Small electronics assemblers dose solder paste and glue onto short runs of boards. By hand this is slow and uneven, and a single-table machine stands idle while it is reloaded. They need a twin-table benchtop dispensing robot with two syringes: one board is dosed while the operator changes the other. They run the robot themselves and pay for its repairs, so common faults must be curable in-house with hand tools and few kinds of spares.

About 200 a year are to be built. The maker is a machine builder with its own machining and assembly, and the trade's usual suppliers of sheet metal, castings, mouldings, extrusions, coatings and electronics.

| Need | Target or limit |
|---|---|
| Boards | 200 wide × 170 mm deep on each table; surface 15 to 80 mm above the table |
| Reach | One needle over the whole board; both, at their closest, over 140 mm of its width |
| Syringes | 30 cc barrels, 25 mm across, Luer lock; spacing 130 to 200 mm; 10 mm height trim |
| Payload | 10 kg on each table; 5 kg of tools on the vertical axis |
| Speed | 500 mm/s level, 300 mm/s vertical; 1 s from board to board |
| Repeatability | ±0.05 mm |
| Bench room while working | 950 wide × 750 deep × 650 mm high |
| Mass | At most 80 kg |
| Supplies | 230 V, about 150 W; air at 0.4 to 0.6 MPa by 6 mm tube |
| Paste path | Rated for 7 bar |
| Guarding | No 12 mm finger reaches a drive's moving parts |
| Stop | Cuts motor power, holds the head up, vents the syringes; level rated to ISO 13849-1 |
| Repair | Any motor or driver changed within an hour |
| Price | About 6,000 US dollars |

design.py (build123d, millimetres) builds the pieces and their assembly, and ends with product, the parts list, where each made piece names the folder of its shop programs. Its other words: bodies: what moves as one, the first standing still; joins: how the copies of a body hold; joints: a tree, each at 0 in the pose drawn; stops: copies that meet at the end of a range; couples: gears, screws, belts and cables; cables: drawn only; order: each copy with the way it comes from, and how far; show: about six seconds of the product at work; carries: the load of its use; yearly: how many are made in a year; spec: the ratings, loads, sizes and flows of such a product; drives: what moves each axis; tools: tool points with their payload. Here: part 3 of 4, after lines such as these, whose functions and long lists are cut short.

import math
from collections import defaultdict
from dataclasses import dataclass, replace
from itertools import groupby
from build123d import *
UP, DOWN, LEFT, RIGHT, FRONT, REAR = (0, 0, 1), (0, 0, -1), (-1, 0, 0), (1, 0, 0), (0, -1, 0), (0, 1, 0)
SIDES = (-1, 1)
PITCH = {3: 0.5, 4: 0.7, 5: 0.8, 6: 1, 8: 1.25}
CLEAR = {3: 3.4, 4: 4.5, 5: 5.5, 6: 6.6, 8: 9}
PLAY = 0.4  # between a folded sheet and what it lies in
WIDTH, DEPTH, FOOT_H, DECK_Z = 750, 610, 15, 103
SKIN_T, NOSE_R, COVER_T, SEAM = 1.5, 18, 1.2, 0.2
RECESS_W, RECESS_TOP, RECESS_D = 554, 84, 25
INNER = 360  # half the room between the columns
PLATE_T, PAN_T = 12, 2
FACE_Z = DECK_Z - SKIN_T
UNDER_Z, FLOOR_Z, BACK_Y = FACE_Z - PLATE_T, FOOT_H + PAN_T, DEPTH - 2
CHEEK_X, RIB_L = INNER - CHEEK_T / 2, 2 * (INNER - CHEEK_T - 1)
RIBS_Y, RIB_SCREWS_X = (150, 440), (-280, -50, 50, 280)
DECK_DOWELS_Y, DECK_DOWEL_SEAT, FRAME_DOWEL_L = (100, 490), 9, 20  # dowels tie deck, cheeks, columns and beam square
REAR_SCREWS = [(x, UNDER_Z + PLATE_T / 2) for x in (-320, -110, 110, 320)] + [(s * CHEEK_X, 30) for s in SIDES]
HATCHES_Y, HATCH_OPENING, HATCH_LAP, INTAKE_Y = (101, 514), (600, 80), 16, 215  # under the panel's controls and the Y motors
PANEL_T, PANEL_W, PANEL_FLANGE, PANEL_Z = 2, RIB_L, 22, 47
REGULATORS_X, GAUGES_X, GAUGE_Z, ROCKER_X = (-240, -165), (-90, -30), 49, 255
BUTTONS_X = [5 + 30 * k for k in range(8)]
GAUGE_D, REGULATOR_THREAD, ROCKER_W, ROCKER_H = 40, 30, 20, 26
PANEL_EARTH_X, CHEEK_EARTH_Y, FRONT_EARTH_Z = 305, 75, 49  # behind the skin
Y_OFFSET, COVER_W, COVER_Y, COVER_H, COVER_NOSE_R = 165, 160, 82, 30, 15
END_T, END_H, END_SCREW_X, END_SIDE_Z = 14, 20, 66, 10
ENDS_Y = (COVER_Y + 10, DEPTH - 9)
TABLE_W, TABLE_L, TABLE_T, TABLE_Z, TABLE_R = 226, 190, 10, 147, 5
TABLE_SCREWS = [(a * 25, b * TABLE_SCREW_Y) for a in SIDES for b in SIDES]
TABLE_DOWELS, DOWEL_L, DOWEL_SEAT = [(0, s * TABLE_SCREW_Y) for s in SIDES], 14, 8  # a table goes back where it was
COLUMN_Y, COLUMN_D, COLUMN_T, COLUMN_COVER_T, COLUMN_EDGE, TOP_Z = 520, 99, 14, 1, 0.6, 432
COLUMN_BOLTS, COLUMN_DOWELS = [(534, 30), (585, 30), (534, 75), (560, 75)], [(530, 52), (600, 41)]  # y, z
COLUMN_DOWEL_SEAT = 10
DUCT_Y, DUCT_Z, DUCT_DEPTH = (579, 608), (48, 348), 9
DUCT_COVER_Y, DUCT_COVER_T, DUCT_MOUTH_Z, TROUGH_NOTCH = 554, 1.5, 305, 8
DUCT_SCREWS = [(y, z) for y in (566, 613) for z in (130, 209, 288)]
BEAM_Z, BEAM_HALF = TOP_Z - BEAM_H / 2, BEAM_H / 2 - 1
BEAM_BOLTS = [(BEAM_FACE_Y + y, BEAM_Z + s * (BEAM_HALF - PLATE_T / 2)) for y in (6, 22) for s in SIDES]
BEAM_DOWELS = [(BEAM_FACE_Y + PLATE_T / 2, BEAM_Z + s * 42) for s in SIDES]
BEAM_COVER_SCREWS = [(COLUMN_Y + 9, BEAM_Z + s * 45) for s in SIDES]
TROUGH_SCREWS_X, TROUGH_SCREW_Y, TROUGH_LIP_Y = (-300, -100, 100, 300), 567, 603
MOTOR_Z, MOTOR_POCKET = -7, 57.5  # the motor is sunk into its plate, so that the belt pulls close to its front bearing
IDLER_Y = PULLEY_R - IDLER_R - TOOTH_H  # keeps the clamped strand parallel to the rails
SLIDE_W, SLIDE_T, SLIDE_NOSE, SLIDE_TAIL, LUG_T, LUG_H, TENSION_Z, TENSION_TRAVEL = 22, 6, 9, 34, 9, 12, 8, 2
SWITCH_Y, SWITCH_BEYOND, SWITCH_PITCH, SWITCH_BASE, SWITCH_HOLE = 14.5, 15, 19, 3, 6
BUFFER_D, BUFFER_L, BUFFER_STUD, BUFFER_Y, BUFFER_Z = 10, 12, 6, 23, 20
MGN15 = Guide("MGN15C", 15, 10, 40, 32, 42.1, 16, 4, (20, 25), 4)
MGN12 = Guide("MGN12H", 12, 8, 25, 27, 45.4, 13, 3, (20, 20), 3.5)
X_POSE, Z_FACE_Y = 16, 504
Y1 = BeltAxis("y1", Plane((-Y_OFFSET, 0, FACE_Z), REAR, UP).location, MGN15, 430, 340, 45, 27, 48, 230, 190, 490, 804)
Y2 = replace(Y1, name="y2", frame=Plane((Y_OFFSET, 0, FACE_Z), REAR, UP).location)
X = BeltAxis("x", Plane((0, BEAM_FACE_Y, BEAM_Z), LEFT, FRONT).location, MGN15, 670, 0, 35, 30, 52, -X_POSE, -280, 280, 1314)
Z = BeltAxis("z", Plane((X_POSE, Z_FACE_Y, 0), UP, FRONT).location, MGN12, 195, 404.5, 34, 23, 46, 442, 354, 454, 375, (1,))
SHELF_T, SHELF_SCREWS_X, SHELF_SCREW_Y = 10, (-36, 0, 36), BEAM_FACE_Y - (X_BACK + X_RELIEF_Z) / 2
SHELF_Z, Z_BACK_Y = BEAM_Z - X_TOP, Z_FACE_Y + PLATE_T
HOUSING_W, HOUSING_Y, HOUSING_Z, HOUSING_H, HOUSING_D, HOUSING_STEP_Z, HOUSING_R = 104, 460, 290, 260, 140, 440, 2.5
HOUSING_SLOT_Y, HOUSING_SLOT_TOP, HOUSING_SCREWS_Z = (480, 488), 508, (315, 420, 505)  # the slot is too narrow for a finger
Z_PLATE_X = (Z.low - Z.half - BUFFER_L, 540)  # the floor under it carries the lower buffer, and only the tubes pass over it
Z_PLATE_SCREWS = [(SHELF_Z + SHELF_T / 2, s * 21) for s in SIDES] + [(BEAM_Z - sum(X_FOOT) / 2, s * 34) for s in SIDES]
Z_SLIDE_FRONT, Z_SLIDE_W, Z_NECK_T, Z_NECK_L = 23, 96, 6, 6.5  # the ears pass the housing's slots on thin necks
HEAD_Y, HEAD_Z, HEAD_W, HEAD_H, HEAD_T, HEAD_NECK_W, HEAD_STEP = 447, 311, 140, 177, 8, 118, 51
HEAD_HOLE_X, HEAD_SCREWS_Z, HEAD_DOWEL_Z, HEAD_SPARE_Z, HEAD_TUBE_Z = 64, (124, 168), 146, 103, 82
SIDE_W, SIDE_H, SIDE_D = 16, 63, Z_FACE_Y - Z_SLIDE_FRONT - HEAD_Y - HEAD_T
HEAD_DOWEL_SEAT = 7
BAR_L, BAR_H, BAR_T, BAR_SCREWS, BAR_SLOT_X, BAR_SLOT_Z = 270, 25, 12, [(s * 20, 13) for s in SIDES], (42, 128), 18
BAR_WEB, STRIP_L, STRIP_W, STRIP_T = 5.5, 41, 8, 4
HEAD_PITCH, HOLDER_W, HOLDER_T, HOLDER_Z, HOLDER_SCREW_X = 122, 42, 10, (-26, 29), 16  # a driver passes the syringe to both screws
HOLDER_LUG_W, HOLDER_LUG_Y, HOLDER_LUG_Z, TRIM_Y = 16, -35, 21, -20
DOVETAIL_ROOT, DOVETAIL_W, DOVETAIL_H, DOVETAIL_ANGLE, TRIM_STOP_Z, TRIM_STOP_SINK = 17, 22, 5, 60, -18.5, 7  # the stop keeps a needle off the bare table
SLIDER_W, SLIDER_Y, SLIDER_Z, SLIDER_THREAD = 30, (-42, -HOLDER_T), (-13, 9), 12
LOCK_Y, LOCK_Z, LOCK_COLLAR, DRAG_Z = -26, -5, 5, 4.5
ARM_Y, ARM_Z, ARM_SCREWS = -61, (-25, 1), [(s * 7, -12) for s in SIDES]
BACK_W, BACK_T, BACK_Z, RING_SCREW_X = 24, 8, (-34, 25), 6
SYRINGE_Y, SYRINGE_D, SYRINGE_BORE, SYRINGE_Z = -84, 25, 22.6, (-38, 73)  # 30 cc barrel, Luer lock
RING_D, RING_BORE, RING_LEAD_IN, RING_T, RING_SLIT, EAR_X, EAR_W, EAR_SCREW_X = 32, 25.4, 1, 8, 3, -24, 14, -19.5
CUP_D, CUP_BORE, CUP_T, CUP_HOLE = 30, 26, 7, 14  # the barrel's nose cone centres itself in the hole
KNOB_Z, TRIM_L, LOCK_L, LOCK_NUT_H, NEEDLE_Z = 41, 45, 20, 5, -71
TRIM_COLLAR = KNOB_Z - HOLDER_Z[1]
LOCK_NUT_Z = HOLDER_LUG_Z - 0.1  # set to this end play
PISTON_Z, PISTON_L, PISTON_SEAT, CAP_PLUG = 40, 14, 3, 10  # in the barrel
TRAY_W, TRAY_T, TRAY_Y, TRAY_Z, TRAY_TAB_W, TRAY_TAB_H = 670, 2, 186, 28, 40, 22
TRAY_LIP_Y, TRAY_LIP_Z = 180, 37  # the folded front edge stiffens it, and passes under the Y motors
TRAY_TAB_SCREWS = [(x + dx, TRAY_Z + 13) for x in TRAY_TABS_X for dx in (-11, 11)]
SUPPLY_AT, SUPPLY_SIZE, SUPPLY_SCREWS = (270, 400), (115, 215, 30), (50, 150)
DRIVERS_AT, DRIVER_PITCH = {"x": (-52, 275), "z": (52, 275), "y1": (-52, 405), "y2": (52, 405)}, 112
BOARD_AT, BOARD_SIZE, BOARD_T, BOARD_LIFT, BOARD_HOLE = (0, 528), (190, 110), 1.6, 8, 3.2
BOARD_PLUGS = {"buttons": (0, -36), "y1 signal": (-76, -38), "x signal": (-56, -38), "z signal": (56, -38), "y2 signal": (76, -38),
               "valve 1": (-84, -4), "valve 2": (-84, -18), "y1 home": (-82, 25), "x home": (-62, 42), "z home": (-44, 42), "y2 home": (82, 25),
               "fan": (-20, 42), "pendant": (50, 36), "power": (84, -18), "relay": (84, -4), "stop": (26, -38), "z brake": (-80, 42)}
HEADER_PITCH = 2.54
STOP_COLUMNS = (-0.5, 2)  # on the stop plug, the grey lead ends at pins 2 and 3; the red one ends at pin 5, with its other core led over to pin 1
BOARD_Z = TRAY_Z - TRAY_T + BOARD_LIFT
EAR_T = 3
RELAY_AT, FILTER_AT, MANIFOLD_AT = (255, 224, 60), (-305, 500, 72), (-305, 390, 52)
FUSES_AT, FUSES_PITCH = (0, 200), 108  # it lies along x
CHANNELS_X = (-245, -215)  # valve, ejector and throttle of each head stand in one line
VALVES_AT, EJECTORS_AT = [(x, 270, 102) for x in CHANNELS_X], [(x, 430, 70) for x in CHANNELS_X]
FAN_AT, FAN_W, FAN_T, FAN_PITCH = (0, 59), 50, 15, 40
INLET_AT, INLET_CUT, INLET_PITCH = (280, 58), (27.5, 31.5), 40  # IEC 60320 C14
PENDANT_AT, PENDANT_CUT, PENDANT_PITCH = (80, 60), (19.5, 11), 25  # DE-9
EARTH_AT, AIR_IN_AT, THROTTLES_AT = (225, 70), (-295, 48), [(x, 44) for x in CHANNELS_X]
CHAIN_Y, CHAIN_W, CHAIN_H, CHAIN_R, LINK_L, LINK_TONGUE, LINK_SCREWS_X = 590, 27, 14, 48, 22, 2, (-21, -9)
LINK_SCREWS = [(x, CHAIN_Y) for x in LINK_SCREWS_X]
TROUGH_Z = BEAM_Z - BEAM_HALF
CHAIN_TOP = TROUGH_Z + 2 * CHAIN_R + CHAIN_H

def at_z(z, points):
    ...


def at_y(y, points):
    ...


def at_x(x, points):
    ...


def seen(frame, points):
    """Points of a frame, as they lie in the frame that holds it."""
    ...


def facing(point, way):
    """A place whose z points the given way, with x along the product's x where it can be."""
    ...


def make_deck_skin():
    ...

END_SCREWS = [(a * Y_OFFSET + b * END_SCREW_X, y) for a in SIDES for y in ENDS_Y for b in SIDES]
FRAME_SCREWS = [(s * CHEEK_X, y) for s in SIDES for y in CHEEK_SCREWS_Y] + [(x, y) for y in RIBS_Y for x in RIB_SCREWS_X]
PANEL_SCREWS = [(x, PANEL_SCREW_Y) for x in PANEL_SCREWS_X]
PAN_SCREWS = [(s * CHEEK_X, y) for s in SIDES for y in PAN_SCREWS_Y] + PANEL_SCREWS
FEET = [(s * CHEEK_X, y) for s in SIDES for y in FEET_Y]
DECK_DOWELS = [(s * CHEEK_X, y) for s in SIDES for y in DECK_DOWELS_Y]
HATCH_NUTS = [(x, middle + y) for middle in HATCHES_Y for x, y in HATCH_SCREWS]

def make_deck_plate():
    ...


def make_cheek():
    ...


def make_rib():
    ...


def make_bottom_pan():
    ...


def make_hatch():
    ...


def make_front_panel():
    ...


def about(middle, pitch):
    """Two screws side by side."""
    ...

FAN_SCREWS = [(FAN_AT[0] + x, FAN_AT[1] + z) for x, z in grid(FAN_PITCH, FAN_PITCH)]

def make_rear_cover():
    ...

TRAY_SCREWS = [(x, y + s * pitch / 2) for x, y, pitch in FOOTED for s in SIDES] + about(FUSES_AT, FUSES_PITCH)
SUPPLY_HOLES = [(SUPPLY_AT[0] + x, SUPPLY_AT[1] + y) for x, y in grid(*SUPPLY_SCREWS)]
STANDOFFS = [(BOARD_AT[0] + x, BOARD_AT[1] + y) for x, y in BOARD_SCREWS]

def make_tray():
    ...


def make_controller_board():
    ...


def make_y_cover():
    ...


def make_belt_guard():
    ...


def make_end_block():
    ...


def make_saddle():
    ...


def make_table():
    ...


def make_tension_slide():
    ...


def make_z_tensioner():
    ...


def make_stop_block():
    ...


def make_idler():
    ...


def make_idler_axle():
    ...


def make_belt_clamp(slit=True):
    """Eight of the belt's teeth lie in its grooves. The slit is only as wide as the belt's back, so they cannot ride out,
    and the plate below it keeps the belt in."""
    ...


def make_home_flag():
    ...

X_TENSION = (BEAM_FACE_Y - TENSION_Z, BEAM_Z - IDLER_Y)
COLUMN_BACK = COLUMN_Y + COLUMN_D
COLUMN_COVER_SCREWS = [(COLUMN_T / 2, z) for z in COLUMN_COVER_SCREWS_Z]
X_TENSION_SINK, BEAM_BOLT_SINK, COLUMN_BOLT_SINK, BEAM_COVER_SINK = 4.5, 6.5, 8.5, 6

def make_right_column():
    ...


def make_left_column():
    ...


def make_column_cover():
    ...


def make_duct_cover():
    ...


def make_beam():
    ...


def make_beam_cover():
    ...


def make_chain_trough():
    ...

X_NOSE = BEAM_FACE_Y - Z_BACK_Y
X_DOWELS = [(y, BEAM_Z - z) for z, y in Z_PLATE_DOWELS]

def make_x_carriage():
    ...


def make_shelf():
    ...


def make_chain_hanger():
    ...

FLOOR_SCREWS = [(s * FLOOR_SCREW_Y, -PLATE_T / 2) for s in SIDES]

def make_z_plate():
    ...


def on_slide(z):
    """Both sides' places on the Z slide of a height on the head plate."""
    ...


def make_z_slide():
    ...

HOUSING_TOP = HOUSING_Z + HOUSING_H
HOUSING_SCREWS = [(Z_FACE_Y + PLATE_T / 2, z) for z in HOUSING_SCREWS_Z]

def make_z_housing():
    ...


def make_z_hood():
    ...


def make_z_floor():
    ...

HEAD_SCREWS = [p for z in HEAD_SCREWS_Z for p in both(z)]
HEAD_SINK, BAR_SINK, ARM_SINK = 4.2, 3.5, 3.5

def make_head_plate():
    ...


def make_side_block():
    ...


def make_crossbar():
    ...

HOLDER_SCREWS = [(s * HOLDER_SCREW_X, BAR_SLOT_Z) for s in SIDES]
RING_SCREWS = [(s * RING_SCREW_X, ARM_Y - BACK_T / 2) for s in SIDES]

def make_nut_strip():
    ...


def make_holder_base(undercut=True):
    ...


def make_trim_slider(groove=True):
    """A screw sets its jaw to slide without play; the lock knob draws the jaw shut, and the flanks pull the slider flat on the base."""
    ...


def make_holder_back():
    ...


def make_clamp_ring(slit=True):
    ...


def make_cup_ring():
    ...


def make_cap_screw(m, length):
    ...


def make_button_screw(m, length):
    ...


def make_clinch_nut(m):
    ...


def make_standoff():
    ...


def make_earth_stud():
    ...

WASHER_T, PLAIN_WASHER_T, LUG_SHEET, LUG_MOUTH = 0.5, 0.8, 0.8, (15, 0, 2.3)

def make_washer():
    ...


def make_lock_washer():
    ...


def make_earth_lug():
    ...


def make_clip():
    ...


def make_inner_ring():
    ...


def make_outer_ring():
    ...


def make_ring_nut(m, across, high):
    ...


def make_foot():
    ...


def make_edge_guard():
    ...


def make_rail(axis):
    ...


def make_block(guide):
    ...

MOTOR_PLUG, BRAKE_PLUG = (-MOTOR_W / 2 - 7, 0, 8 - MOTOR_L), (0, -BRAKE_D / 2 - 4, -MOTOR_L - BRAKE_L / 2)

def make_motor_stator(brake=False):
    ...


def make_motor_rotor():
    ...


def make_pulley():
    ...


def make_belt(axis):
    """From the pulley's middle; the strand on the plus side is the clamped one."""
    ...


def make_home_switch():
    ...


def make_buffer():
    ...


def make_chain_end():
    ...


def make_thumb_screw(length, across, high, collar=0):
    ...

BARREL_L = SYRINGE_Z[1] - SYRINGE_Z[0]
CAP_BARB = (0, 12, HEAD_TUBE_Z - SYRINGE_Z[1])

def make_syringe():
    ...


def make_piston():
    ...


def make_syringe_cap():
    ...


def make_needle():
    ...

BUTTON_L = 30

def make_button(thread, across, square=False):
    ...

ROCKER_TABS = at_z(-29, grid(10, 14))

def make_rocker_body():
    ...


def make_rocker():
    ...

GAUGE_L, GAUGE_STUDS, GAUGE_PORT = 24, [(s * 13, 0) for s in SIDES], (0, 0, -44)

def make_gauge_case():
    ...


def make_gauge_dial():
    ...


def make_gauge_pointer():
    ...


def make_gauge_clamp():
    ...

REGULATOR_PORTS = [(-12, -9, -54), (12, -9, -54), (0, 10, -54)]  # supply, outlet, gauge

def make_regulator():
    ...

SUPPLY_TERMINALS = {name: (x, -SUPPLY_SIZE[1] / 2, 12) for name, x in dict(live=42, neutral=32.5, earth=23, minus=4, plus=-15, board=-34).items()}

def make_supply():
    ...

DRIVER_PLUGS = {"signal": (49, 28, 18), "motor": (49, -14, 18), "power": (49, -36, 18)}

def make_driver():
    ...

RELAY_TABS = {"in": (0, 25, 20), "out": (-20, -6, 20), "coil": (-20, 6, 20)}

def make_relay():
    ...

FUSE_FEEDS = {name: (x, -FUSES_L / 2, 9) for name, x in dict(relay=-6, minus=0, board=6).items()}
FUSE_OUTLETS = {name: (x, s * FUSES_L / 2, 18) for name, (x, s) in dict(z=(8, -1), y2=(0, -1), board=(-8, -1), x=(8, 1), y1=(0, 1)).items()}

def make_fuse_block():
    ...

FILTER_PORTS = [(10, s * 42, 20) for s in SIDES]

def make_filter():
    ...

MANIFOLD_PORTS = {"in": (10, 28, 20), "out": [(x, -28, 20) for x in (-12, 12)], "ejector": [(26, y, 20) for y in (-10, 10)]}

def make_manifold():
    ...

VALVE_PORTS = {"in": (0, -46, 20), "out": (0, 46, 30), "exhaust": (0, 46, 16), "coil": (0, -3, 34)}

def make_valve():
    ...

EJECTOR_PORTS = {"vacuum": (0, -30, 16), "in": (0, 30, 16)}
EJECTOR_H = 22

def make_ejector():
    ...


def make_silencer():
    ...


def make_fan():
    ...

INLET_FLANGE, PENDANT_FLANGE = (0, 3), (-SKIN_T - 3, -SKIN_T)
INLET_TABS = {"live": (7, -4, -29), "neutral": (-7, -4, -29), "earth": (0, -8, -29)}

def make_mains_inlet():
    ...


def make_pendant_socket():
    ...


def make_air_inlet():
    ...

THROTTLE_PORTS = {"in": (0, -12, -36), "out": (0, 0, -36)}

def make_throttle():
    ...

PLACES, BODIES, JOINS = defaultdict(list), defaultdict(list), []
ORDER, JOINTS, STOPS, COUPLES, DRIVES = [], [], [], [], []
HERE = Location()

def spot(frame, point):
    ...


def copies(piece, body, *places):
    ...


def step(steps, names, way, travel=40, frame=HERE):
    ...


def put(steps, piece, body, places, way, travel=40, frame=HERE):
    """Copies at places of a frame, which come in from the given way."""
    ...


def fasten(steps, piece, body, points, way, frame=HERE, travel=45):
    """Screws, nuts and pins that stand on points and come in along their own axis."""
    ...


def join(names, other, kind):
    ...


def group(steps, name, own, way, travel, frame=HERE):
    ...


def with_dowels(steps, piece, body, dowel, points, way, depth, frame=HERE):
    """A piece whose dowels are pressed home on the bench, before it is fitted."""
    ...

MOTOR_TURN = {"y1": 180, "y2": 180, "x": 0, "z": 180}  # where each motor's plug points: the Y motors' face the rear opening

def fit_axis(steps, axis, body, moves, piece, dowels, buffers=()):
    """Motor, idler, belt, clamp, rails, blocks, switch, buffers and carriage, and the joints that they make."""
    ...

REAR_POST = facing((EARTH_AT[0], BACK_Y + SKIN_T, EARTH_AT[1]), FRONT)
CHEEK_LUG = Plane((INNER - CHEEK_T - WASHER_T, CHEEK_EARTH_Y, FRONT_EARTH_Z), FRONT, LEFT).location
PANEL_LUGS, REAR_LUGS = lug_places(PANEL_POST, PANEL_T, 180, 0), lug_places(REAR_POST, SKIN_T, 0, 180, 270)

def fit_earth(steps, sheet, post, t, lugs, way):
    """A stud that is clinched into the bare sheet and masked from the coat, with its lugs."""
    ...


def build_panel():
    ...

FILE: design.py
def build_base():
    own = []
    with_dowels(own, "Deck plate", "frame", "Dowel 6x20", at_z(UNDER_Z, DECK_DOWELS), DOWN, DECK_DOWEL_SEAT)
    group(ORDER, "deck", own, UP, 40)
    put(ORDER, "Cheek", "frame", [Pos(s * CHEEK_X, 0, 0) for s in SIDES], DOWN)
    put(ORDER, "Rib", "frame", [Pos(0, y, UNDER_Z) for y in RIBS_Y], DOWN, 80)
    fasten(ORDER, "Cap screw M6x16", "frame", at_z(FACE_Z - 6.5, FRAME_SCREWS), UP)
    for piece, z in (("Lock washer", -WASHER_T), ("Earth lug", 0), ("Button screw M4x8", LUG_SHEET)):
        put(ORDER, piece, "frame", [CHEEK_LUG * Pos(0, 0, z)], LEFT)
    group(ORDER, "panel", build_panel(), DOWN, 90)
    fasten(ORDER, "Cap screw M4x12", "frame", at_z(FACE_Z - 5, PANEL_SCREWS), UP)
    put(ORDER, "Deck skin", "frame", [HERE], FRONT, 640)
    for axis, body in ((Y1, "left table"), (Y2, "right table")):
        fit_axis(ORDER, axis, "frame", body, "Saddle", ("Dowel 4x14", at_z(TABLE_Z - TABLE_T - FACE_Z, TABLE_DOWELS), UP, DOWEL_SEAT))
    for s in SIDES:  # slid in under the saddle's wings
        put(ORDER, "Belt guard", "frame", [Pos(a * Y_OFFSET, sum(ENDS_Y) / 2, DECK_Z) * Rot(0, 0, 90 - 90 * s) for a in SIDES], (s, 0, 0))
    put(ORDER, "End block", "frame", [Pos(s * Y_OFFSET, y, DECK_Z) for s in SIDES for y in ENDS_Y], UP)
    fasten(ORDER, "Cap screw M5x25", "frame", at_z(DECK_Z + END_H - 6, END_SCREWS), UP)
    fasten(ORDER, "Cap screw M4x25", "frame", [(s * Y_OFFSET - IDLER_Y, ENDS_Y[0] - END_T / 2 + 4.5, FACE_Z + TENSION_Z) for s in SIDES], FRONT)
    own = []
    pan = put(own, "Bottom pan", "frame", [HERE], DOWN)[0]
    join(fasten(own, "Clinch nut M4", "frame", at_z(FLOOR_Z, HATCH_NUTS), UP, travel=10), pan, "press")
    group(ORDER, "pan", own, DOWN, 40)
    fasten(ORDER, "Lock washer", "frame", at_z(FOOT_H, PAN_SCREWS[:1]), DOWN)  # bites through the coat and earths the pan
    fasten(ORDER, "Button screw M4x10", "frame", at_z(FOOT_H - WASHER_T, PAN_SCREWS[:1]) + at_z(FOOT_H, PAN_SCREWS[1:]), DOWN)
    put(ORDER, "Foot", "frame", [Pos(x, y, FOOT_H) for x, y in FEET], DOWN)


def fit_column(piece, s):
    own, out = [], (s, 0, 0)
    with_dowels(own, piece, "frame", "Dowel 6x20", at_x(0, COLUMN_DOWELS + BEAM_DOWELS), (-s, 0, 0), COLUMN_DOWEL_SEAT, Pos(s * INNER, 0, 0))
    group(ORDER, piece.lower(), own, out, 40)
    fasten(ORDER, "Cap screw M8x20", "frame", at_x(s * (INNER + COLUMN_T - COLUMN_BOLT_SINK), COLUMN_BOLTS), out)


def bolt_beam(s):
    fasten(ORDER, "Cap screw M6x20", "frame", at_x(s * (INNER + COLUMN_T - BEAM_BOLT_SINK), BEAM_BOLTS), (s, 0, 0))


def build_bridge():
    """The beam goes onto the left column's dowels; the right column then goes onto beam and cheek together."""
    fit_column("Left column", -1)
    own = []
    put(own, "Beam", "frame", [X.frame], UP)
    fit_axis(own, X, "frame", "carriage", "X carriage", ("Dowel 4x14", at_z(X_NOSE, X_DOWELS), UP, DOWEL_SEAT))
    group(ORDER, "beam", own, RIGHT, 40)
    bolt_beam(-1)
    fit_column("Right column", 1)
    bolt_beam(1)
    own = []
    cover = put(own, "Beam cover", "frame", [Pos(0, COLUMN_Y, BEAM_Z)], FRONT)[0]
    for s in SIDES:
        join(fasten(own, "Clinch nut M3", "frame", at_x(s * (INNER - PLAY - COVER_T), BEAM_COVER_SCREWS), (-s, 0, 0), travel=10), cover, "press")
    fasten(ORDER, "Cap screw M4x25", "frame", at_x(INNER + COLUMN_T - X_TENSION_SINK, [X_TENSION]), RIGHT)
    group(ORDER, "beam cover", own, FRONT, 40)
    for s in SIDES:
        fasten(ORDER, "Cap screw M3x12", "frame", at_x(s * (INNER + COLUMN_T - BEAM_COVER_SINK), BEAM_COVER_SCREWS), (s, 0, 0))
        place = Pos(s * INNER, 0, (FOOT_H + TOP_Z) / 2) * Rot(0, 90 - 90 * s, 0)
        put(ORDER, "Column cover", "frame", [place], (s, 0, 0))
        fasten(ORDER, "Button screw M3x6", "frame", [(s * (INNER + x), COLUMN_BACK + COLUMN_COVER_T, z) for x, z in COLUMN_COVER_SCREWS], REAR)
    own = []
    cover = put(own, "Duct cover", "frame", [Pos(-INNER, 0, 0)], RIGHT)[0]
    join(put(own, "Edge guard", "frame", [Pos(DUCT_COVER_T / 2 - INNER, sum(DUCT_Y) / 2, DUCT_MOUTH_Z)], UP, 15), cover, "clamp")
    group(ORDER, "duct cover", own, RIGHT, 40)
    fasten(ORDER, "Button screw M3x6", "frame", at_x(DUCT_COVER_T - INNER, DUCT_SCREWS), RIGHT)


CARRIAGE = Pos(X_POSE, 0, 0)
HEAD = Pos(X_POSE, HEAD_Y, HEAD_Z)
HOLDERS = [HEAD * Pos(s * HEAD_PITCH / 2, -BAR_T, 0) for s in SIDES]


def build_z_unit():
    own, body = [], "carriage"
    put(own, "Shelf", body, [Pos(0, 0, SHELF_Z)], UP, 40, CARRIAGE)
    put(own, "Chain hanger", body, [Pos(sum(LINK_SCREWS_X) / 2, CHAIN_Y, CHAIN_TOP)], DOWN, 40, CARRIAGE)
    put(own, "Chain end", body, [Pos(0, CHAIN_Y, CHAIN_TOP) * Rot(180, 0, 0)], DOWN, 40, CARRIAGE)
    fasten(own, "Cap screw M3x25", body, at_z(SHELF_Z + SHELF_T - 3.5, LINK_SCREWS), UP, CARRIAGE)
    fasten(own, "Nut M3", body, at_z(CHAIN_TOP - LINK_TONGUE, LINK_SCREWS), DOWN, CARRIAGE)
    group(ORDER, "shelf", own, UP, 50)
    fasten(ORDER, "Cap screw M5x14", body, [(x, SHELF_SCREW_Y, SHELF_Z + SHELF_T - 5.5) for x in SHELF_SCREWS_X], UP, CARRIAGE)
    own = []
    put(own, "Chain trough", "frame", [HERE], REAR)
    put(own, "Chain end", "frame", [Pos(0, CHAIN_Y, TROUGH_Z)], FRONT)
    fasten(own, "Button screw M3x8", "frame", at_z(TROUGH_Z - COVER_T, LINK_SCREWS), DOWN)
    fasten(own, "Nut M3", "frame", at_z(TROUGH_Z + LINK_TONGUE, LINK_SCREWS), UP)
    group(ORDER, "trough", own, REAR, 70)
    fasten(ORDER, "Button screw M4x8", "frame", [(x, TROUGH_SCREW_Y, TROUGH_Z - COVER_T) for x in TROUGH_SCREWS_X], DOWN)

    put(ORDER, "Z plate", body, [Z.frame], FRONT)
    fasten(ORDER, "Cap screw M5x16", body, at_z(-6, Z_PLATE_SCREWS), UP, Z.frame)
    own = []
    put(own, "Z floor", body, [Pos(0, 0, HOUSING_Z)], DOWN, 30, CARRIAGE)
    buffer = fasten(own, "Buffer", body, [(Z_PLATE_X[0], 0, BUFFER_Z)], RIGHT, Z.frame, 15)
    group(ORDER, "z floor", own, DOWN, 30)
    fasten(ORDER, "Black button screw M4x16", body, at_x(HOUSING_Z, FLOOR_SCREWS), LEFT, Z.frame)
    fit_axis(ORDER, Z, body, "head", "Z slide", ("Dowel 4x40", at_z(Z_SLIDE_FRONT, on_slide(HEAD_DOWEL_Z)), UP, HEAD_DOWEL_SEAT), buffer)
    own = []
    housing = put(own, "Z housing", body, [CARRIAGE], UP)
    join(put(own, "Z hood", body, [CARRIAGE], UP, 120), housing[0], "weld")  # TIG, ground flush
    group(ORDER, "housing", own, UP, 280)
    for s in SIDES:
        fasten(ORDER, "Black button screw M3x6", body, at_x(s * HOUSING_W / 2, HOUSING_SCREWS), (s, 0, 0), CARRIAGE)


def setting(name, on, moves, at, axis, ends, holds_by):
    """A slide that no motor drives; ends gives the two copies that meet at each end of its range."""
    JOINTS.append({"name": name, "type": "slide", "on": on, "moves": moves, "at": at, "axis": list(axis), "range": sorted(ends), "holds_by": holds_by})
    STOPS.extend({"joint": name, "at": end, "between": between} for end, between in ends.items())

def build_holder(n, frame):
    """The trim knob screws the slider up and down its dovetail; the lock knob then clamps it there."""
    own, holder, moving, turning = [], f"holder {n}", f"slider {n}", f"knob {n}"
    base = put(own, "Holder base", holder, [frame], FRONT)[0]
    slider = put(own, "Trim slider", moving, [frame], DOWN)[0]
    stop = fasten(own, "Black cap screw M3x12", holder, [(0, -TRIM_STOP_SINK, TRIM_STOP_Z)], REAR, frame)[0]
    nut = put(own, "Lock nut M4", turning, [facing((0, TRIM_Y, LOCK_NUT_Z), DOWN)], RIGHT, 30, frame)[0]
    knob = fasten(own, "Trim knob", turning, [(0, TRIM_Y, KNOB_Z)], UP, frame, 60)[0]
    fasten(own, "Cap screw M3x14", moving, [(SLIDER_W / 2, LOCK_Y, DRAG_Z)], RIGHT, frame)
    fasten(own, "Lock knob", moving, [(SLIDER_W / 2 + LOCK_COLLAR, LOCK_Y, LOCK_Z)], RIGHT, frame)
    put(own, "Holder back", moving, [frame], FRONT)
    fasten(own, "Black cap screw M3x12", moving, at_y(ARM_Y - BACK_T + ARM_SINK, ARM_SCREWS), FRONT, frame)
    put(own, "Cup ring", moving, [Pos(0, SYRINGE_Y, BACK_Z[0] - CUP_T)], DOWN, 30, frame)
    fasten(own, "Cap screw M3x10", moving, at_z(BACK_Z[0] - CUP_T + ARM_SINK, RING_SCREWS), DOWN, frame)
    put(own, "Clamp ring", moving, [Pos(0, SYRINGE_Y, BACK_Z[1])], UP, 30, frame)
    fasten(own, "Cap screw M3x12", moving, at_z(BACK_Z[1] + RING_T - ARM_SINK, RING_SCREWS), UP, frame)

    low, high, lead = TRIM_STOP_Z + 3 / 2 - SLIDER_Z[0], LOCK_NUT_Z - LOCK_NUT_H - SLIDER_Z[1], -PITCH[4] / 360
    setting(f"trim {n}", holder, moving, spot(frame, (0, -HOLDER_T, LOCK_Z)), UP, {low: [slider, stop], high: [slider, nut]}, [slider, base])
    JOINTS.append({"name": turning, "type": "hinge", "on": holder, "moves": turning, "at": spot(frame, (0, TRIM_Y, HOLDER_Z[1])), "axis": list(UP), "range": [high / lead, low / lead]})
    COUPLES.append({"follows": f"trim {n}", "drive": turning, "ratio": lead, "between": [slider, knob]})
    return own


def fit_syringe(n, frame):
    """The filled barrel drops into its rings and is clamped; cap and needle twist on."""
    body, barrel = f"slider {n}", frame * Pos(0, SYRINGE_Y, SYRINGE_Z[0])
    syringe, piston = step(ORDER, copies("Syringe", body, barrel) + copies("Piston", f"piston {n}", barrel * Pos(0, 0, PISTON_Z)), UP, 100)
    fasten(ORDER, "Cap screw M3x14", body, [(EAR_SCREW_X, SYRINGE_Y - EAR_W / 2, BACK_Z[1] + RING_T / 2)], FRONT, frame)
    join([syringe], f"Clamp ring-{n}", "clamp")
    cap = put(ORDER, "Syringe cap", body, [barrel * Pos(0, 0, BARREL_L)], UP, 20)
    ORDER[-1]["turn"] = {"at": spot(barrel, (0, 0, BARREL_L)), "axis": list(UP), "angle": 90}
    join(cap, syringe, "press")  # a bayonet, which only its O-ring keeps from turning
    join(put(ORDER, "Needle", body, [barrel], DOWN, 20), syringe, "press")  # a Luer taper, drawn tight by a lock thread
    ends = {PISTON_SEAT - PISTON_Z: [piston, syringe], BARREL_L - CAP_PLUG - PISTON_L - PISTON_Z: [piston, cap[0]]}
    setting(f"piston {n}", body, f"piston {n}", spot(barrel, (0, 0, PISTON_Z)), UP, ends, "load")


def build_heads():
    flipped = Pos(0, SIDE_D, 0) * Rot(0, 0, 180)
    put(ORDER, "Side block", "head", [Pos(-HEAD_HOLE_X, HEAD_T, 0) * flipped, Pos(HEAD_HOLE_X, HEAD_T, 0)], FRONT, 50, HEAD)
    put(ORDER, "Head plate", "head", [HEAD], FRONT)
    fasten(ORDER, "Cap screw M4x40", "head", at_y(HEAD_SINK, HEAD_SCREWS), FRONT, HEAD, 60)
    own = []
    bar = put(own, "Crossbar", "head", [HEAD], FRONT)[0]
    for n, s, frame in zip((1, 2), SIDES, HOLDERS):
        strip = fasten(own, "Nut strip", f"holder {n}", [(0, BAR_WEB, BAR_SLOT_Z)], REAR, frame)[0]
        group(own, f"holder {n}", build_holder(n, frame), FRONT, 40)
        screws = fasten(own, "Black cap screw M4x16", f"holder {n}", at_y(HEAD_SINK - HOLDER_T, HOLDER_SCREWS), FRONT, frame, 25)[::s]
        shifts = [x - HEAD_PITCH / 2 - way * (HOLDER_SCREW_X - (CLEAR[4] - 4) / 2) for x, way in zip(BAR_SLOT_X, SIDES)]
        setting(f"spacing {n}", "head", f"holder {n}", spot(frame, (0, 0, BAR_SLOT_Z)), (s, 0, 0), {x: [screw, bar] for x, screw in zip(shifts, screws)}, [strip, bar])
    group(ORDER, "crossbar", own, FRONT, 40)
    fasten(ORDER, "Cap screw M5x14", "head", at_y(BAR_SINK + 2 - BAR_T, BAR_SCREWS), FRONT, HEAD)
    for n, frame in enumerate(HOLDERS, 1):
        fit_syringe(n, frame)


def on_tray(unit):
    return Pos(unit[0], unit[1], TRAY_Z)


def on_rear(middle):
    return facing((middle[0], BACK_Y + SKIN_T, middle[1]), REAR)


FUSES = on_tray(FUSES_AT) * Rot(0, 0, 90)
DRIVER_PLACES = {name: on_tray(at) * Rot(0, 0, 0 if at[0] > 0 else 180) for name, at in DRIVERS_AT.items()}


def build_tray():
    own, rear, under, outside = [], [], TRAY_Z - TRAY_T, BACK_Y + SKIN_T
    tray = put(own, "Tray", "frame", [HERE], UP)[0]
    join(fasten(own, "Clinch nut M3", "frame", at_z(under, TRAY_SCREWS), DOWN, travel=10), tray, "press")
    join(fasten(own, "Clinch nut M4", "frame", at_y(BACK_Y - TRAY_T, TRAY_TAB_SCREWS), FRONT, travel=10), tray, "press")
    join(put(own, "Standoff", "frame", [Pos(x, y, under) for x, y in STANDOFFS], DOWN, 20), tray, "press")
    put(own, "Power supply", "frame", [on_tray(SUPPLY_AT)], UP)
    fasten(own, "Button screw M4x6", "frame", at_z(under, SUPPLY_HOLES), DOWN)
    put(own, "Stepper driver", "frame", DRIVER_PLACES.values(), UP)
    put(own, "Fuse block", "frame", [FUSES], UP)
    for piece, units in (("Stop relay", [RELAY_AT]), ("Air filter", [FILTER_AT]), ("Air manifold", [MANIFOLD_AT]), ("Valve", VALVES_AT), ("Ejector", EJECTORS_AT)):
        put(own, piece, "frame", [on_tray(unit) for unit in units], UP)
    fasten(own, "Cap screw M3x8", "frame", at_z(TRAY_Z + EAR_T, TRAY_SCREWS), UP)
    fasten(own, "Silencer", "frame", [(x, y - 10, TRAY_Z + EJECTOR_H) for x, y, _ in EJECTORS_AT], UP)
    put(own, "Controller board", "frame", [Pos(*BOARD_AT, BOARD_Z)], UP)
    fasten(own, "Button screw M3x6", "frame", at_z(BOARD_Z + BOARD_T, STANDOFFS), UP)
    cover = put(rear, "Rear cover", "frame", [HERE], REAR)[0]
    fit_earth(rear, cover, REAR_POST, SKIN_T, REAR_LUGS, FRONT)
    put(rear, "Fan", "frame", [on_rear(FAN_AT)], FRONT)
    fasten(rear, "Button screw M3x20", "frame", at_y(outside, FAN_SCREWS), REAR)
    fasten(rear, "Nut M3", "frame", at_y(BACK_Y - FAN_T, FAN_SCREWS), FRONT)
    put(rear, "Mains inlet", "frame", [on_rear(INLET_AT)], REAR)
    fasten(rear, "Button screw M3x8", "frame", at_y(outside + INLET_FLANGE[1], about(INLET_AT, INLET_PITCH)), REAR)
    fasten(rear, "Nut M3", "frame", at_y(BACK_Y, about(INLET_AT, INLET_PITCH)), FRONT)
    put(rear, "Pendant socket", "frame", [on_rear(PENDANT_AT)], FRONT)
    fasten(rear, "Button screw M3x6", "frame", at_y(outside, about(PENDANT_AT, PENDANT_PITCH)), REAR)
    put(rear, "Air inlet", "frame", [on_rear(AIR_IN_AT)], REAR)
    fasten(rear, "Ring nut M12", "frame", at_y(BACK_Y, [AIR_IN_AT]), FRONT)
    put(rear, "Throttle", "frame", [on_rear(at) for at in THROTTLES_AT], FRONT)
    fasten(rear, "Ring nut M12", "frame", at_y(outside, THROTTLES_AT), REAR)
    group(own, "rear cover", rear, REAR, 60)
    fasten(own, "Button screw M4x8", "frame", at_y(outside, TRAY_TAB_SCREWS), REAR)
    group(ORDER, "tray", own, REAR, DEPTH - TRAY_LIP_Y)
    fasten(ORDER, "Button screw M4x10", "frame", at_y(outside, REAR_SCREWS), REAR)
    put(ORDER, "Hatch", "frame", [Pos(0, y, FOOT_H) for y in HATCHES_Y], DOWN)
    fasten(ORDER, "Button screw M4x6", "frame", at_z(FOOT_H - SKIN_T, HATCH_NUTS), DOWN)


def build_tables():
    put(ORDER, "Y cover", "frame", [Pos(s * Y_OFFSET, 0, DECK_Z) for s in SIDES], UP)
    for s in SIDES:
        fasten(ORDER, "Button screw M4x8", "frame", [(a * Y_OFFSET + s * COVER_W / 2, y, DECK_Z + END_SIDE_Z) for a in SIDES for y in ENDS_Y], (s, 0, 0), travel=20)
    for axis, body in ((Y1, "left table"), (Y2, "right table")):
        top = axis.carriage * Pos(0, 0, TABLE_Z - FACE_Z)
        put(ORDER, "Table", body, [top], UP)
        fasten(ORDER, "Cap screw M5x16", body, at_z(-5.5, TABLE_SCREWS), UP, top)


for build in (build_base, build_bridge, build_tray, build_tables, build_z_unit, build_heads):
    build()

# Wiring and air tubes

BEND = 3.4  # radius, in diameters
MOTOR_D, SIGNAL_D, SENSOR_D, BUS_D, WIRE_D, CORE_D, TUBE_D, FEED_D = 5, 4, 3, 3.2, 2.6, 1.4, 4, 6
SHEATH, GREY, AIR = "black rubber", "grey plastic", "#cfe0ea plastic"
BROWN, BLUE, EARTH, RED_WIRE = "#7a4a21 plastic", "#2255cc plastic", "#9bc53d plastic", "#c0281e plastic"
CABLES = []


def lead(d, finish, **runs):
    """A cable through the corners of each body's run. A corner may name its own radius as a fourth number."""
    corners = [(body, Vector(*p[:3]), p[3] if len(p) > 3 else BEND * d) for body, points in runs.items() for p in points]
    marks = [(corners[0][0], corners[0][1], corners[1][1] - corners[0][1])]
    for (_, a, _), (body, b, radius), (_, c, _) in zip(corners, corners[1:], corners[2:]):
        u, v = (b - a).normalized(), (c - b).normalized()
        half = math.radians(u.get_angle(v)) / 2
        middle = [(body, b + (v - u).normalized() * radius * (1 / math.cos(half) - 1), u + v)] if half > 0.4 else []
        marks += [(body, b - u * radius * math.tan(half), u), *middle, (body, b + v * radius * math.tan(half), v)]
    marks.append((corners[-1][0], corners[-1][1], corners[-1][1] - corners[-2][1]))
    marks = [mark for mark, after in zip(marks, marks[1:]) if (mark[1] - after[1]).length > 0.5] + marks[-1:]
    CABLES.append({"d": d, "finish": finish, "through": [[body, [round(v, 2) for v in at], [round(v, 3) for v in way.normalized()]] for body, at, way in marks]})


def path(start, *moves):
    """Corners from a start on; each move gives only the coordinates that change."""
    corners = [tuple(start)]
    for move in moves:
        corners.append(tuple(move.get(k, v) for k, v in zip("xyz", corners[-1])) + ((move["r"],) if "r" in move else ()))
    return corners


def link(d, finish, out, back):
    """A fixed cable, laid from both of its ends until the two halves meet."""
    lead(d, finish, frame=path(*out) + path(*back)[::-1])


def on_board(name, column=0, row=0):
    """A plug on the board, or a pin so many pitches from its middle."""
    x, y = BOARD_PLUGS[name]
    return (BOARD_AT[0] + x + column * HEADER_PITCH, BOARD_AT[1] + y + row * HEADER_PITCH, BOARD_Z + BOARD_T)


def on_panel(x, z, point):
    return spot(facing((x, RECESS_D, z), FRONT), point)


def driver_plug(axis, name):
    return spot(DRIVER_PLACES[axis.name], DRIVER_PLUGS[name])


def motor_plug(axis, plug=MOTOR_PLUG):
    return spot(axis.frame * Pos(axis.motor, 0, MOTOR_Z) * Rot(0, 0, MOTOR_TURN[axis.name]), plug)


def switch_plug(axis):
    return spot(axis.frame, (axis.switch, SWITCH_Y, -PLATE_T))


def terminal(name):
    return spot(on_tray(SUPPLY_AT), SUPPLY_TERMINALS[name])


# The harness lies flat in the column's duct and in the chain: y of each strand
STRANDS = {"z motor": 582.6, "tube 1": 587.2, "tube 2": 591.3, "z home": 594.9, "z brake": 597.8, "x motor": 601.8, "x home": 606}
DUCT_X, LOWER_RUN, UPPER_RUN, DROP_X = -INNER - DUCT_DEPTH / 2, 66, 75, X_POSE - 45
CHAIN_LOW, CHAIN_HIGH = TROUGH_Z + 9.3, CHAIN_TOP - 9.3
TUBE_SAG = 55  # the loop that lets the head go down
FLAT_Z = TRAY_Z + 2  # leads that cross the Y motors' way are tied flat on the tray, and pass under them
LOOP_L = 240  # each lead to the front panel is folded back this far, so it stays on when the tray is drawn right out
LOOP_X = LINK_L + (X.high + X_POSE) / 2  # middle of the chain's bend


def into_duct(strand):
    return [dict(y=STRANDS[strand], z=UPPER_RUN if strand in ("z motor", "z home", "z brake", "x home") else LOWER_RUN), dict(x=DUCT_X)]


def chained(strand, start, *moves):
    """From the base up the column and round the chain's bend; and the corner where it rises into the Z unit."""
    r = (CHAIN_HIGH - CHAIN_LOW) / 2
    fixed = path(start, *moves, *into_duct(strand), dict(z=CHAIN_LOW), dict(x=LOOP_X + r, r=r), dict(z=CHAIN_HIGH, r=r))
    return [corner for corner, _ in groupby(fixed)], [(DROP_X, STRANDS[strand], CHAIN_HIGH)]


def slack(*corners):
    """A service loop through (y, x) corners."""
    return [move for y, x in corners for move in (dict(y=y), dict(x=x))]


def wire_mains():
    inlet = {name: spot(on_rear(INLET_AT), tab) for name, tab in INLET_TABS.items()}
    low_left, high_left, low_right, high_right = (on_panel(ROCKER_X, GAUGE_Z, tab) for tab in ROCKER_TABS)
    loop = lambda end: slack((172, 325 - LOOP_L), (148, 325), (122, end[0]))
    for name, colour, z, fed, switched in (("live", BROWN, 57, high_right, low_right), ("neutral", BLUE, 53, high_left, low_left)):
        link(WIRE_D, colour, (inlet[name], dict(y=550), dict(x=334, y=525, z=z), *loop(fed)), (fed, dict(y=90)))
        link(WIRE_D, colour, (terminal(name), dict(y=240), dict(y=205, z=z - 12), *loop(switched)), (switched, dict(y=90)))
    incoming, to_supply, to_panel = (spot(place, LUG_MOUTH) for place in REAR_LUGS)
    at_panel, to_frame = (spot(place, LUG_MOUTH) for place in PANEL_LUGS)
    link(WIRE_D, EARTH, (inlet["earth"], dict(y=564)), (incoming, dict(x=252), dict(y=564)))
    link(WIRE_D, EARTH, (to_supply, dict(x=200), dict(y=540, z=33), dict(x=332), dict(y=262)), (terminal("earth"), dict(y=262, z=33)))
    link(WIRE_D, EARTH, (to_panel, dict(z=40), dict(y=560), dict(x=300, y=520), dict(x=334, z=FRONT_EARTH_Z), *loop((278,))), (at_panel, dict(x=278)))
    at_frame = spot(CHEEK_LUG, LUG_MOUTH)
    link(WIRE_D, EARTH, (to_frame, dict(x=at_frame[0])), (at_frame,))


def wire_power():
    relay = {name: spot(on_tray(RELAY_AT), tab) for name, tab in RELAY_TABS.items()}
    feed, out = ({name: spot(FUSES, tab) for name, tab in tabs.items()} for tabs in (FUSE_FEEDS, FUSE_OUTLETS))
    fed = lambda name: (feed[name], dict(x=70), dict(x=100, z=FLAT_Z))
    link(BUS_D, RED_WIRE, (terminal("plus"), dict(y=280)), (relay["in"], dict(y=260)))
    link(BUS_D, RED_WIRE, (relay["out"], dict(x=220), dict(y=feed["relay"][1], z=FLAT_Z)), fed("relay"))
    for name, colour, x, y in (("minus", SHEATH, 210, 268), ("board", RED_WIRE, 205, 274)):
        link(BUS_D, colour, (terminal(name), dict(y=y, z=FLAT_Z), dict(x=x), dict(y=feed[name][1])), fed(name))
    link(SIGNAL_D, RED_WIRE, (out["z"], dict(x=118)), (driver_plug(Z, "power"), dict(x=118)))
    for axis, x in ((Y2, 123), (X, -118), (Y1, -124)):
        plug = driver_plug(axis, "power")
        link(SIGNAL_D, RED_WIRE, (out[axis.name], dict(x=x, z=37), dict(y=plug[1])), (plug,))
    for name, colour, start in (("power", RED_WIRE, (out["board"], dict(x=129, z=37))), ("relay", GREY, (relay["coil"], dict(x=220), dict(y=256, z=34), dict(x=133)))):
        plug = on_board(name)
        link(SENSOR_D, colour, (*start, dict(y=plug[1]), dict(x=107), dict(z=60)), (plug, dict(z=60)))


def wire_axes():
    for axis, lane, z in ((Y1, -116, 56), (X, -121, 61), (Z, 121, 61), (Y2, 116, 56)):
        plug, start = driver_plug(axis, "signal"), on_board(axis.name + " signal")
        link(SIGNAL_D, GREY, (start, dict(z=z), dict(x=lane), dict(y=plug[1] + 36), dict(y=plug[1], z=plug[2])), (plug,))
    for axis, s in zip((Y1, Y2), SIDES):
        plug, switch = motor_plug(axis), switch_plug(axis)
        link(MOTOR_D, SHEATH, (driver_plug(axis, "motor"), dict(x=s * 128), *slack((576, plug[0]))), (plug,))
        link(SENSOR_D, GREY, (on_board(axis.name + " home"), dict(z=54), *slack((588, switch[0]))), (switch, dict(z=54)))
    plug = motor_plug(X)
    link(MOTOR_D, SHEATH, (driver_plug(X, "motor"), dict(x=-128, z=53), dict(y=545), *into_duct("x motor"), dict(z=CHAIN_LOW)), (plug, dict(x=-250), dict(z=CHAIN_LOW)))
    under = lambda strand: (dict(z=LOWER_RUN), dict(y=STRANDS[strand]), dict(x=-96), dict(x=-120, z=UPPER_RUN))
    link(SENSOR_D, GREY, (on_board("x home"), *under("x home"), *into_duct("x home")[1:], dict(z=CHAIN_LOW)), (switch_plug(X), dict(y=STRANDS["x home"])))
    fixed, moving = chained("z motor", driver_plug(Z, "motor"), dict(x=128, z=53), dict(y=445), dict(y=490, z=UPPER_RUN))
    lead(MOTOR_D, SHEATH, frame=fixed, carriage=moving + path(motor_plug(Z), dict(z=531), dict(x=DROP_X, y=STRANDS["z motor"]))[::-1])
    fixed, moving = chained("z home", on_board("z home"), dict(z=UPPER_RUN + 7))
    lead(SENSOR_D, GREY, frame=fixed, carriage=moving + path(switch_plug(Z), dict(y=STRANDS["z home"]), dict(x=DROP_X))[::-1])
    fixed, _ = chained("z brake", on_board("z brake"), *under("z brake"))
    lead(WIRE_D, SHEATH, frame=fixed, carriage=path(motor_plug(Z, BRAKE_PLUG), dict(x=DROP_X + 5), dict(y=STRANDS["z brake"], z=CHAIN_HIGH))[::-1])
    low, high, far = TROUGH_Z + CHAIN_H / 2, CHAIN_TOP - CHAIN_H / 2, LOOP_X + CHAIN_R
    lead(CHAIN_H, "black plastic", frame=[(LINK_L, CHAIN_Y, low), (far, CHAIN_Y, low, CHAIN_R), (far, CHAIN_Y, high, CHAIN_R)], carriage=[(X_POSE + LINK_L, CHAIN_Y, high)])  # the chain's links


def wire_controls():
    loop = lambda k, z: (dict(y=215), dict(y=190, z=z), *slack((176 - k * HEADER_PITCH, k * HEADER_PITCH - LOOP_L - 20), (118 + k * HEADER_PITCH, BUTTONS_X[k])))
    for s, colour, column in zip(SIDES, (GREY, RED_WIRE), STOP_COLUMNS):  # each contact of the stop button has a two-core lead of its own
        apart = s * (SENSOR_D + 0.2) / 2
        button = on_panel(BUTTONS_X[7], PANEL_Z, (0, -apart, -BUTTON_L))
        link(SENSOR_D, colour, (on_board("stop", column), dict(z=57 - apart), dict(x=11.5, y=468), *loop(7, 64 - apart)), (button, dict(y=70), dict(y=105, z=64 - apart)))
    for s, colour in zip(SIDES, (SHEATH, RED_WIRE)):  # both cores of each pair
        for k, x in enumerate(BUTTONS_X[:7]):
            pin, button = on_board("buttons", k - 3, s / 2), on_panel(x, PANEL_Z, (0, s, -BUTTON_L))
            link(CORE_D, colour, (pin, dict(z=57 + s), *loop(k, 64 + s)), (button, dict(y=66), dict(y=105, z=64 + s)))
        for k, valve in enumerate(VALVES_AT):
            pin, coil = on_board(f"valve {k + 1}", s / 2), spot(on_tray(valve) * Pos(-s, 0, 0), VALVE_PORTS["coil"])
            down = (dict(y=240 + 5 * k, z=coil[2] + s), dict(x=s - 200), dict(z=FLAT_Z + s), dict(x=3 * k - 133))
            link(CORE_D, colour, (coil, *down, dict(y=pin[1]), dict(x=-105 - s), dict(z=52 + s)), (pin, dict(z=52 + s)))
        pin = on_board("fan", s / 2)
        link(CORE_D, colour, (pin, dict(z=FAN_AT[1] - 10), dict(y=580)), ((pin[0], BACK_Y - FAN_T, FAN_AT[1] - 13), dict(y=588)))
    link(SENSOR_D, GREY, (on_board("pendant"), dict(z=PENDANT_AT[1])), (spot(on_rear(PENDANT_AT), (0, 0, -12)), dict(y=on_board("pendant")[1])))


def lay_tubes():
    manifold, filter_ports = on_tray(MANIFOLD_AT), seen(on_tray(FILTER_AT), FILTER_PORTS)
    lead(FEED_D, AIR, frame=[spot(on_rear(AIR_IN_AT), (0, 0, -22)), filter_ports[1]])
    lead(FEED_D, AIR, frame=[filter_ports[0], spot(manifold, MANIFOLD_PORTS["in"])])
    for k, s in enumerate(SIDES):
        supply, outlet, tap = (on_panel(REGULATORS_X[k], PANEL_Z, port) for port in REGULATOR_PORTS)
        valve = {name: spot(on_tray(VALVES_AT[k]), port) for name, port in VALVE_PORTS.items()}
        ejector = {name: spot(on_tray(EJECTORS_AT[k]), port) for name, port in EJECTOR_PORTS.items()}
        throttle = {name: spot(on_rear(THROTTLES_AT[k]), port) for name, port in THROTTLE_PORTS.items()}
        fold = (dict(y=158), dict(x=supply[0] + LOOP_L, z=24 + 7 * k), dict(y=114), dict(x=supply[0] + 70))
        link(FEED_D, AIR, (spot(manifold, MANIFOLD_PORTS["out"][k]), dict(y=330), dict(y=230, z=44 + 5 * k), *fold), (supply, dict(y=114)))
        fold = (dict(y=132, z=46 + 8 * k), dict(x=outlet[0] + LOOP_L), dict(y=170), dict(x=valve["in"][0]))
        link(TUBE_D, AIR, (outlet, *fold), (valve["in"],))
        link(TUBE_D, AIR, (tap, dict(y=108 - 12 * k, z=tap[2] + 5 * k)), (on_panel(GAUGES_X[k], GAUGE_Z, GAUGE_PORT), dict(y=108 - 12 * k)))
        link(TUBE_D, AIR, (spot(manifold, MANIFOLD_PORTS["ejector"][1 - k]), dict(x=CHANNELS_X[k] - 16, z=48 + 3 * k), dict(y=470, z=56)), (throttle["in"], dict(y=540)))
        lead(TUBE_D, AIR, frame=[throttle["out"], ejector["in"]])
        lead(TUBE_D, AIR, frame=[ejector["vacuum"], valve["exhaust"]])
        # To the syringe: over the Z plate, down in front of the slide to a hanging loop, and out by the housing's slot
        strand, turn_r = f"tube {k + 1}", BEND * TUBE_D
        fixed, moving = chained(strand, valve["out"], dict(y=335), dict(x=-280 + 6 * k, y=365 + 10 * k), dict(y=470))
        barb = spot(HOLDERS[k] * Pos(0, SYRINGE_Y, SYRINGE_Z[1]), CAP_BARB)
        hole, slot = X_POSE + s * HEAD_HOLE_X, sum(HOUSING_SLOT_Y) / 2
        outer, inner = hole - 2 * s * turn_r, hole - 4 * s * turn_r - s * 0.5
        over = path((DROP_X, STRANDS[strand], HOUSING_TOP - 5.5), dict(x=inner, y=530), dict(y=HOUSING_Y + 10), dict(z=barb[2] - TUBE_SAG))
        loop = path(over[-1], dict(x=outer), dict(y=slot, z=barb[2]))[1:]
        tail = path(barb, dict(y=400), dict(x=hole, y=430), dict(y=slot))[::-1]  # it slides through the head plate as the head is set
        lead(TUBE_D, AIR, frame=fixed, carriage=moving + over + loop, head=tail[:2], **{f"slider {k + 1}": tail[2:]})


for lay in (wire_mains, wire_power, wire_axes, wire_controls, lay_tubes):
    lay()


def placed(piece, shape):
    return [place * shape for place in PLACES[piece]]


if __name__ == "__main__":
    assembly = Compound(children=[
        *placed("Cheek", make_cheek()),  # Cheek
        *placed("Deck plate", make_deck_plate()),  # Deck plate
        *placed("Rib", make_rib()),  # Rib
        *placed("Lock washer", make_lock_washer()),  # Lock washer
        *placed("Earth lug", make_earth_lug()),  # Earth lug
        *placed("Front panel", make_front_panel()),  # Front panel
        *placed("Earth stud", make_earth_stud()),  # Earth stud
        *placed("Regulator", make_regulator()),  # Regulator
        *placed("Regulator nut", make_ring_nut(REGULATOR_THREAD, 38, 6)),  # Regulator nut
        *placed("Gauge case", make_gauge_case()),  # Gauge case
        *placed("Gauge dial", make_gauge_dial()),  # Gauge dial
        *placed("Gauge pointer", make_gauge_pointer()),  # Gauge pointer
        *placed("Gauge clamp", make_gauge_clamp()),  # Gauge clamp
        *placed("Small button", make_button(12, 14)),  # Small button
        *placed("Start button", make_button(16, 18, square=True)),  # Start button
        *placed("Reset button", make_button(16, 18)),  # Reset button
        *placed("Stop button", make_button(16, 18)),  # Stop button
        *placed("Rocker body", make_rocker_body()),  # Rocker body
        *placed("Rocker", make_rocker()),  # Rocker
        *placed("Deck skin", make_deck_skin()),  # Deck skin
        *placed("Motor stator", make_motor_stator()),  # Motor stator
        *placed("Motor rotor", make_motor_rotor()),  # Motor rotor
        *placed("Pulley", make_pulley()),  # Pulley
        *placed("Tension slide", make_tension_slide()),  # Tension slide
        *placed("Idler axle", make_idler_axle()),  # Idler axle
        *placed("Idler", make_idler()),  # Idler
        *placed("Bearing outer ring", make_outer_ring()),  # Bearing outer ring
        *placed("Bearing inner ring", make_inner_ring()),  # Bearing inner ring
        *placed("Idler clip", make_clip()),  # Idler clip
        *placed("Y belt", make_belt(Y1)),  # Y belt
        *placed("Belt clamp", make_belt_clamp()),  # Belt clamp
        *placed("Y rail", make_rail(Y1)),  # Y rail
        *placed("Y block", make_block(MGN15)),  # Y block
        *placed("Home switch", make_home_switch()),  # Home switch
        *placed("Stop block", make_stop_block()),  # Stop block
        *placed("Buffer", make_buffer()),  # Buffer
        *placed("Saddle", make_saddle()),  # Saddle
        *placed("Home flag", make_home_flag()),  # Home flag
        *placed("Belt guard", make_belt_guard()),  # Belt guard
        *placed("End block", make_end_block()),  # End block
        *placed("Bottom pan", make_bottom_pan()),  # Bottom pan
        *placed("Foot", make_foot()),  # Foot
        *placed("Left column", make_left_column()),  # Left column
        *placed("Right column", make_right_column()),  # Right column
        *placed("Beam", make_beam()),  # Beam
        *placed("Washer M4", make_washer()),  # Washer M4
        *placed("X belt", make_belt(X)),  # X belt
        *placed("X rail", make_rail(X)),  # X rail
        *placed("X block", make_block(MGN15)),  # X block
        *placed("X carriage", make_x_carriage()),  # X carriage
        *placed("Beam cover", make_beam_cover()),  # Beam cover
        *placed("Column cover", make_column_cover()),  # Column cover
        *placed("Duct cover", make_duct_cover()),  # Duct cover
        *placed("Edge guard", make_edge_guard()),  # Edge guard
        *placed("Tray", make_tray()),  # Tray
        *placed("Standoff", make_standoff()),  # Standoff
        *placed("Power supply", make_supply()),  # Power supply
        *placed("Stepper driver", make_driver()),  # Stepper driver
        *placed("Stop relay", make_relay()),  # Stop relay
        *placed("Fuse block", make_fuse_block()),  # Fuse block
        *placed("Air filter", make_filter()),  # Air filter
        *placed("Air manifold", make_manifold()),  # Air manifold
        *placed("Valve", make_valve()),  # Valve
        *placed("Ejector", make_ejector()),  # Ejector
        *placed("Silencer", make_silencer()),  # Silencer
        *placed("Controller board", make_controller_board()),  # Controller board
        *placed("Rear cover", make_rear_cover()),  # Rear cover
        *placed("Fan", make_fan()),  # Fan
        *placed("Mains inlet", make_mains_inlet()),  # Mains inlet
        *placed("Pendant socket", make_pendant_socket()),  # Pendant socket
        *placed("Air inlet", make_air_inlet()),  # Air inlet
        *placed("Throttle", make_throttle()),  # Throttle
        *placed("Hatch", make_hatch()),  # Hatch
        *placed("Y cover", make_y_cover()),  # Y cover
        *placed("Table", make_table()),  # Table
        *placed("Shelf", make_shelf()),  # Shelf
        *placed("Chain hanger", make_chain_hanger()),  # Chain hanger
        *placed("Chain end", make_chain_end()),  # Chain end
        *placed("Chain trough", make_chain_trough()),  # Chain trough
        *placed("Z plate", make_z_plate()),  # Z plate
        *placed("Z floor", make_z_floor()),  # Z floor
        *placed("Brake motor stator", make_motor_stator(brake=True)),  # Brake motor stator
        *placed("Brake motor rotor", make_motor_rotor()),  # Brake motor rotor
        *placed("Z tensioner", make_z_tensioner()),  # Z tensioner
        *placed("Z belt", make_belt(Z)),  # Z belt
        *placed("Z rail", make_rail(Z)),  # Z rail
        *placed("Z block", make_block(MGN12)),  # Z block
        *placed("Z slide", make_z_slide()),  # Z slide
        *placed("Z housing", make_z_housing()),  # Z housing
        *placed("Z hood", make_z_hood()),  # Z hood
        *placed("Side block", make_side_block()),  # Side block
        *placed("Head plate", make_head_plate()),  # Head plate
        *placed("Crossbar", make_crossbar()),  # Crossbar
        *placed("Nut strip", make_nut_strip()),  # Nut strip
        *placed("Holder base", make_holder_base()),  # Holder base
        *placed("Trim slider", make_trim_slider()),  # Trim slider
        *placed("Trim knob", make_thumb_screw(TRIM_L, 18, 9, TRIM_COLLAR)),  # Trim knob
        *placed("Lock knob", make_thumb_screw(LOCK_L, 16, 9, LOCK_COLLAR)),  # Lock knob
        *placed("Holder back", make_holder_back()),  # Holder back
        *placed("Cup ring", make_cup_ring()),  # Cup ring
        *placed("Clamp ring", make_clamp_ring()),  # Clamp ring
        *placed("Syringe", make_syringe()),  # Syringe
        *placed("Piston", make_piston()),  # Piston
        *placed("Syringe cap", make_syringe_cap()),  # Syringe cap
        *placed("Needle", make_needle()),  # Needle

        *placed("Black button screw M3x6", make_button_screw(3, 6)),  # Black button screw M3x6
        *placed("Black button screw M4x16", make_button_screw(4, 16)),  # Black button screw M4x16
        *placed("Black cap screw M3x12", make_cap_screw(3, 12)),  # Black cap screw M3x12
        *placed("Black cap screw M4x16", make_cap_screw(4, 16)),  # Black cap screw M4x16
        *placed("Button screw M3x6", make_button_screw(3, 6)),  # Button screw M3x6
        *placed("Button screw M3x8", make_button_screw(3, 8)),  # Button screw M3x8
        *placed("Button screw M3x20", make_button_screw(3, 20)),  # Button screw M3x20
        *placed("Button screw M4x6", make_button_screw(4, 6)),  # Button screw M4x6
        *placed("Button screw M4x8", make_button_screw(4, 8)),  # Button screw M4x8
        *placed("Button screw M4x10", make_button_screw(4, 10)),  # Button screw M4x10
        *placed("Cap screw M3x8", make_cap_screw(3, 8)),  # Cap screw M3x8
        *placed("Cap screw M3x10", make_cap_screw(3, 10)),  # Cap screw M3x10
        *placed("Cap screw M3x12", make_cap_screw(3, 12)),  # Cap screw M3x12
        *placed("Cap screw M3x14", make_cap_screw(3, 14)),  # Cap screw M3x14
        *placed("Cap screw M3x25", make_cap_screw(3, 25)),  # Cap screw M3x25
        *placed("Cap screw M4x12", make_cap_screw(4, 12)),  # Cap screw M4x12
        *placed("Cap screw M4x25", make_cap_screw(4, 25)),  # Cap screw M4x25
        *placed("Cap screw M4x30", make_cap_screw(4, 30)),  # Cap screw M4x30
        *placed("Cap screw M4x40", make_cap_screw(4, 40)),  # Cap screw M4x40
        *placed("Cap screw M5x14", make_cap_screw(5, 14)),  # Cap screw M5x14
        *placed("Cap screw M5x16", make_cap_screw(5, 16)),  # Cap screw M5x16
        *placed("Cap screw M5x25", make_cap_screw(5, 25)),  # Cap screw M5x25
        *placed("Cap screw M6x16", make_cap_screw(6, 16)),  # Cap screw M6x16
        *placed("Cap screw M6x20", make_cap_screw(6, 20)),  # Cap screw M6x20
        *placed("Cap screw M8x20", make_cap_screw(8, 20)),  # Cap screw M8x20
        *placed("Clinch nut M3", make_clinch_nut(3)),  # Clinch nut M3
        *placed("Clinch nut M4", make_clinch_nut(4)),  # Clinch nut M4
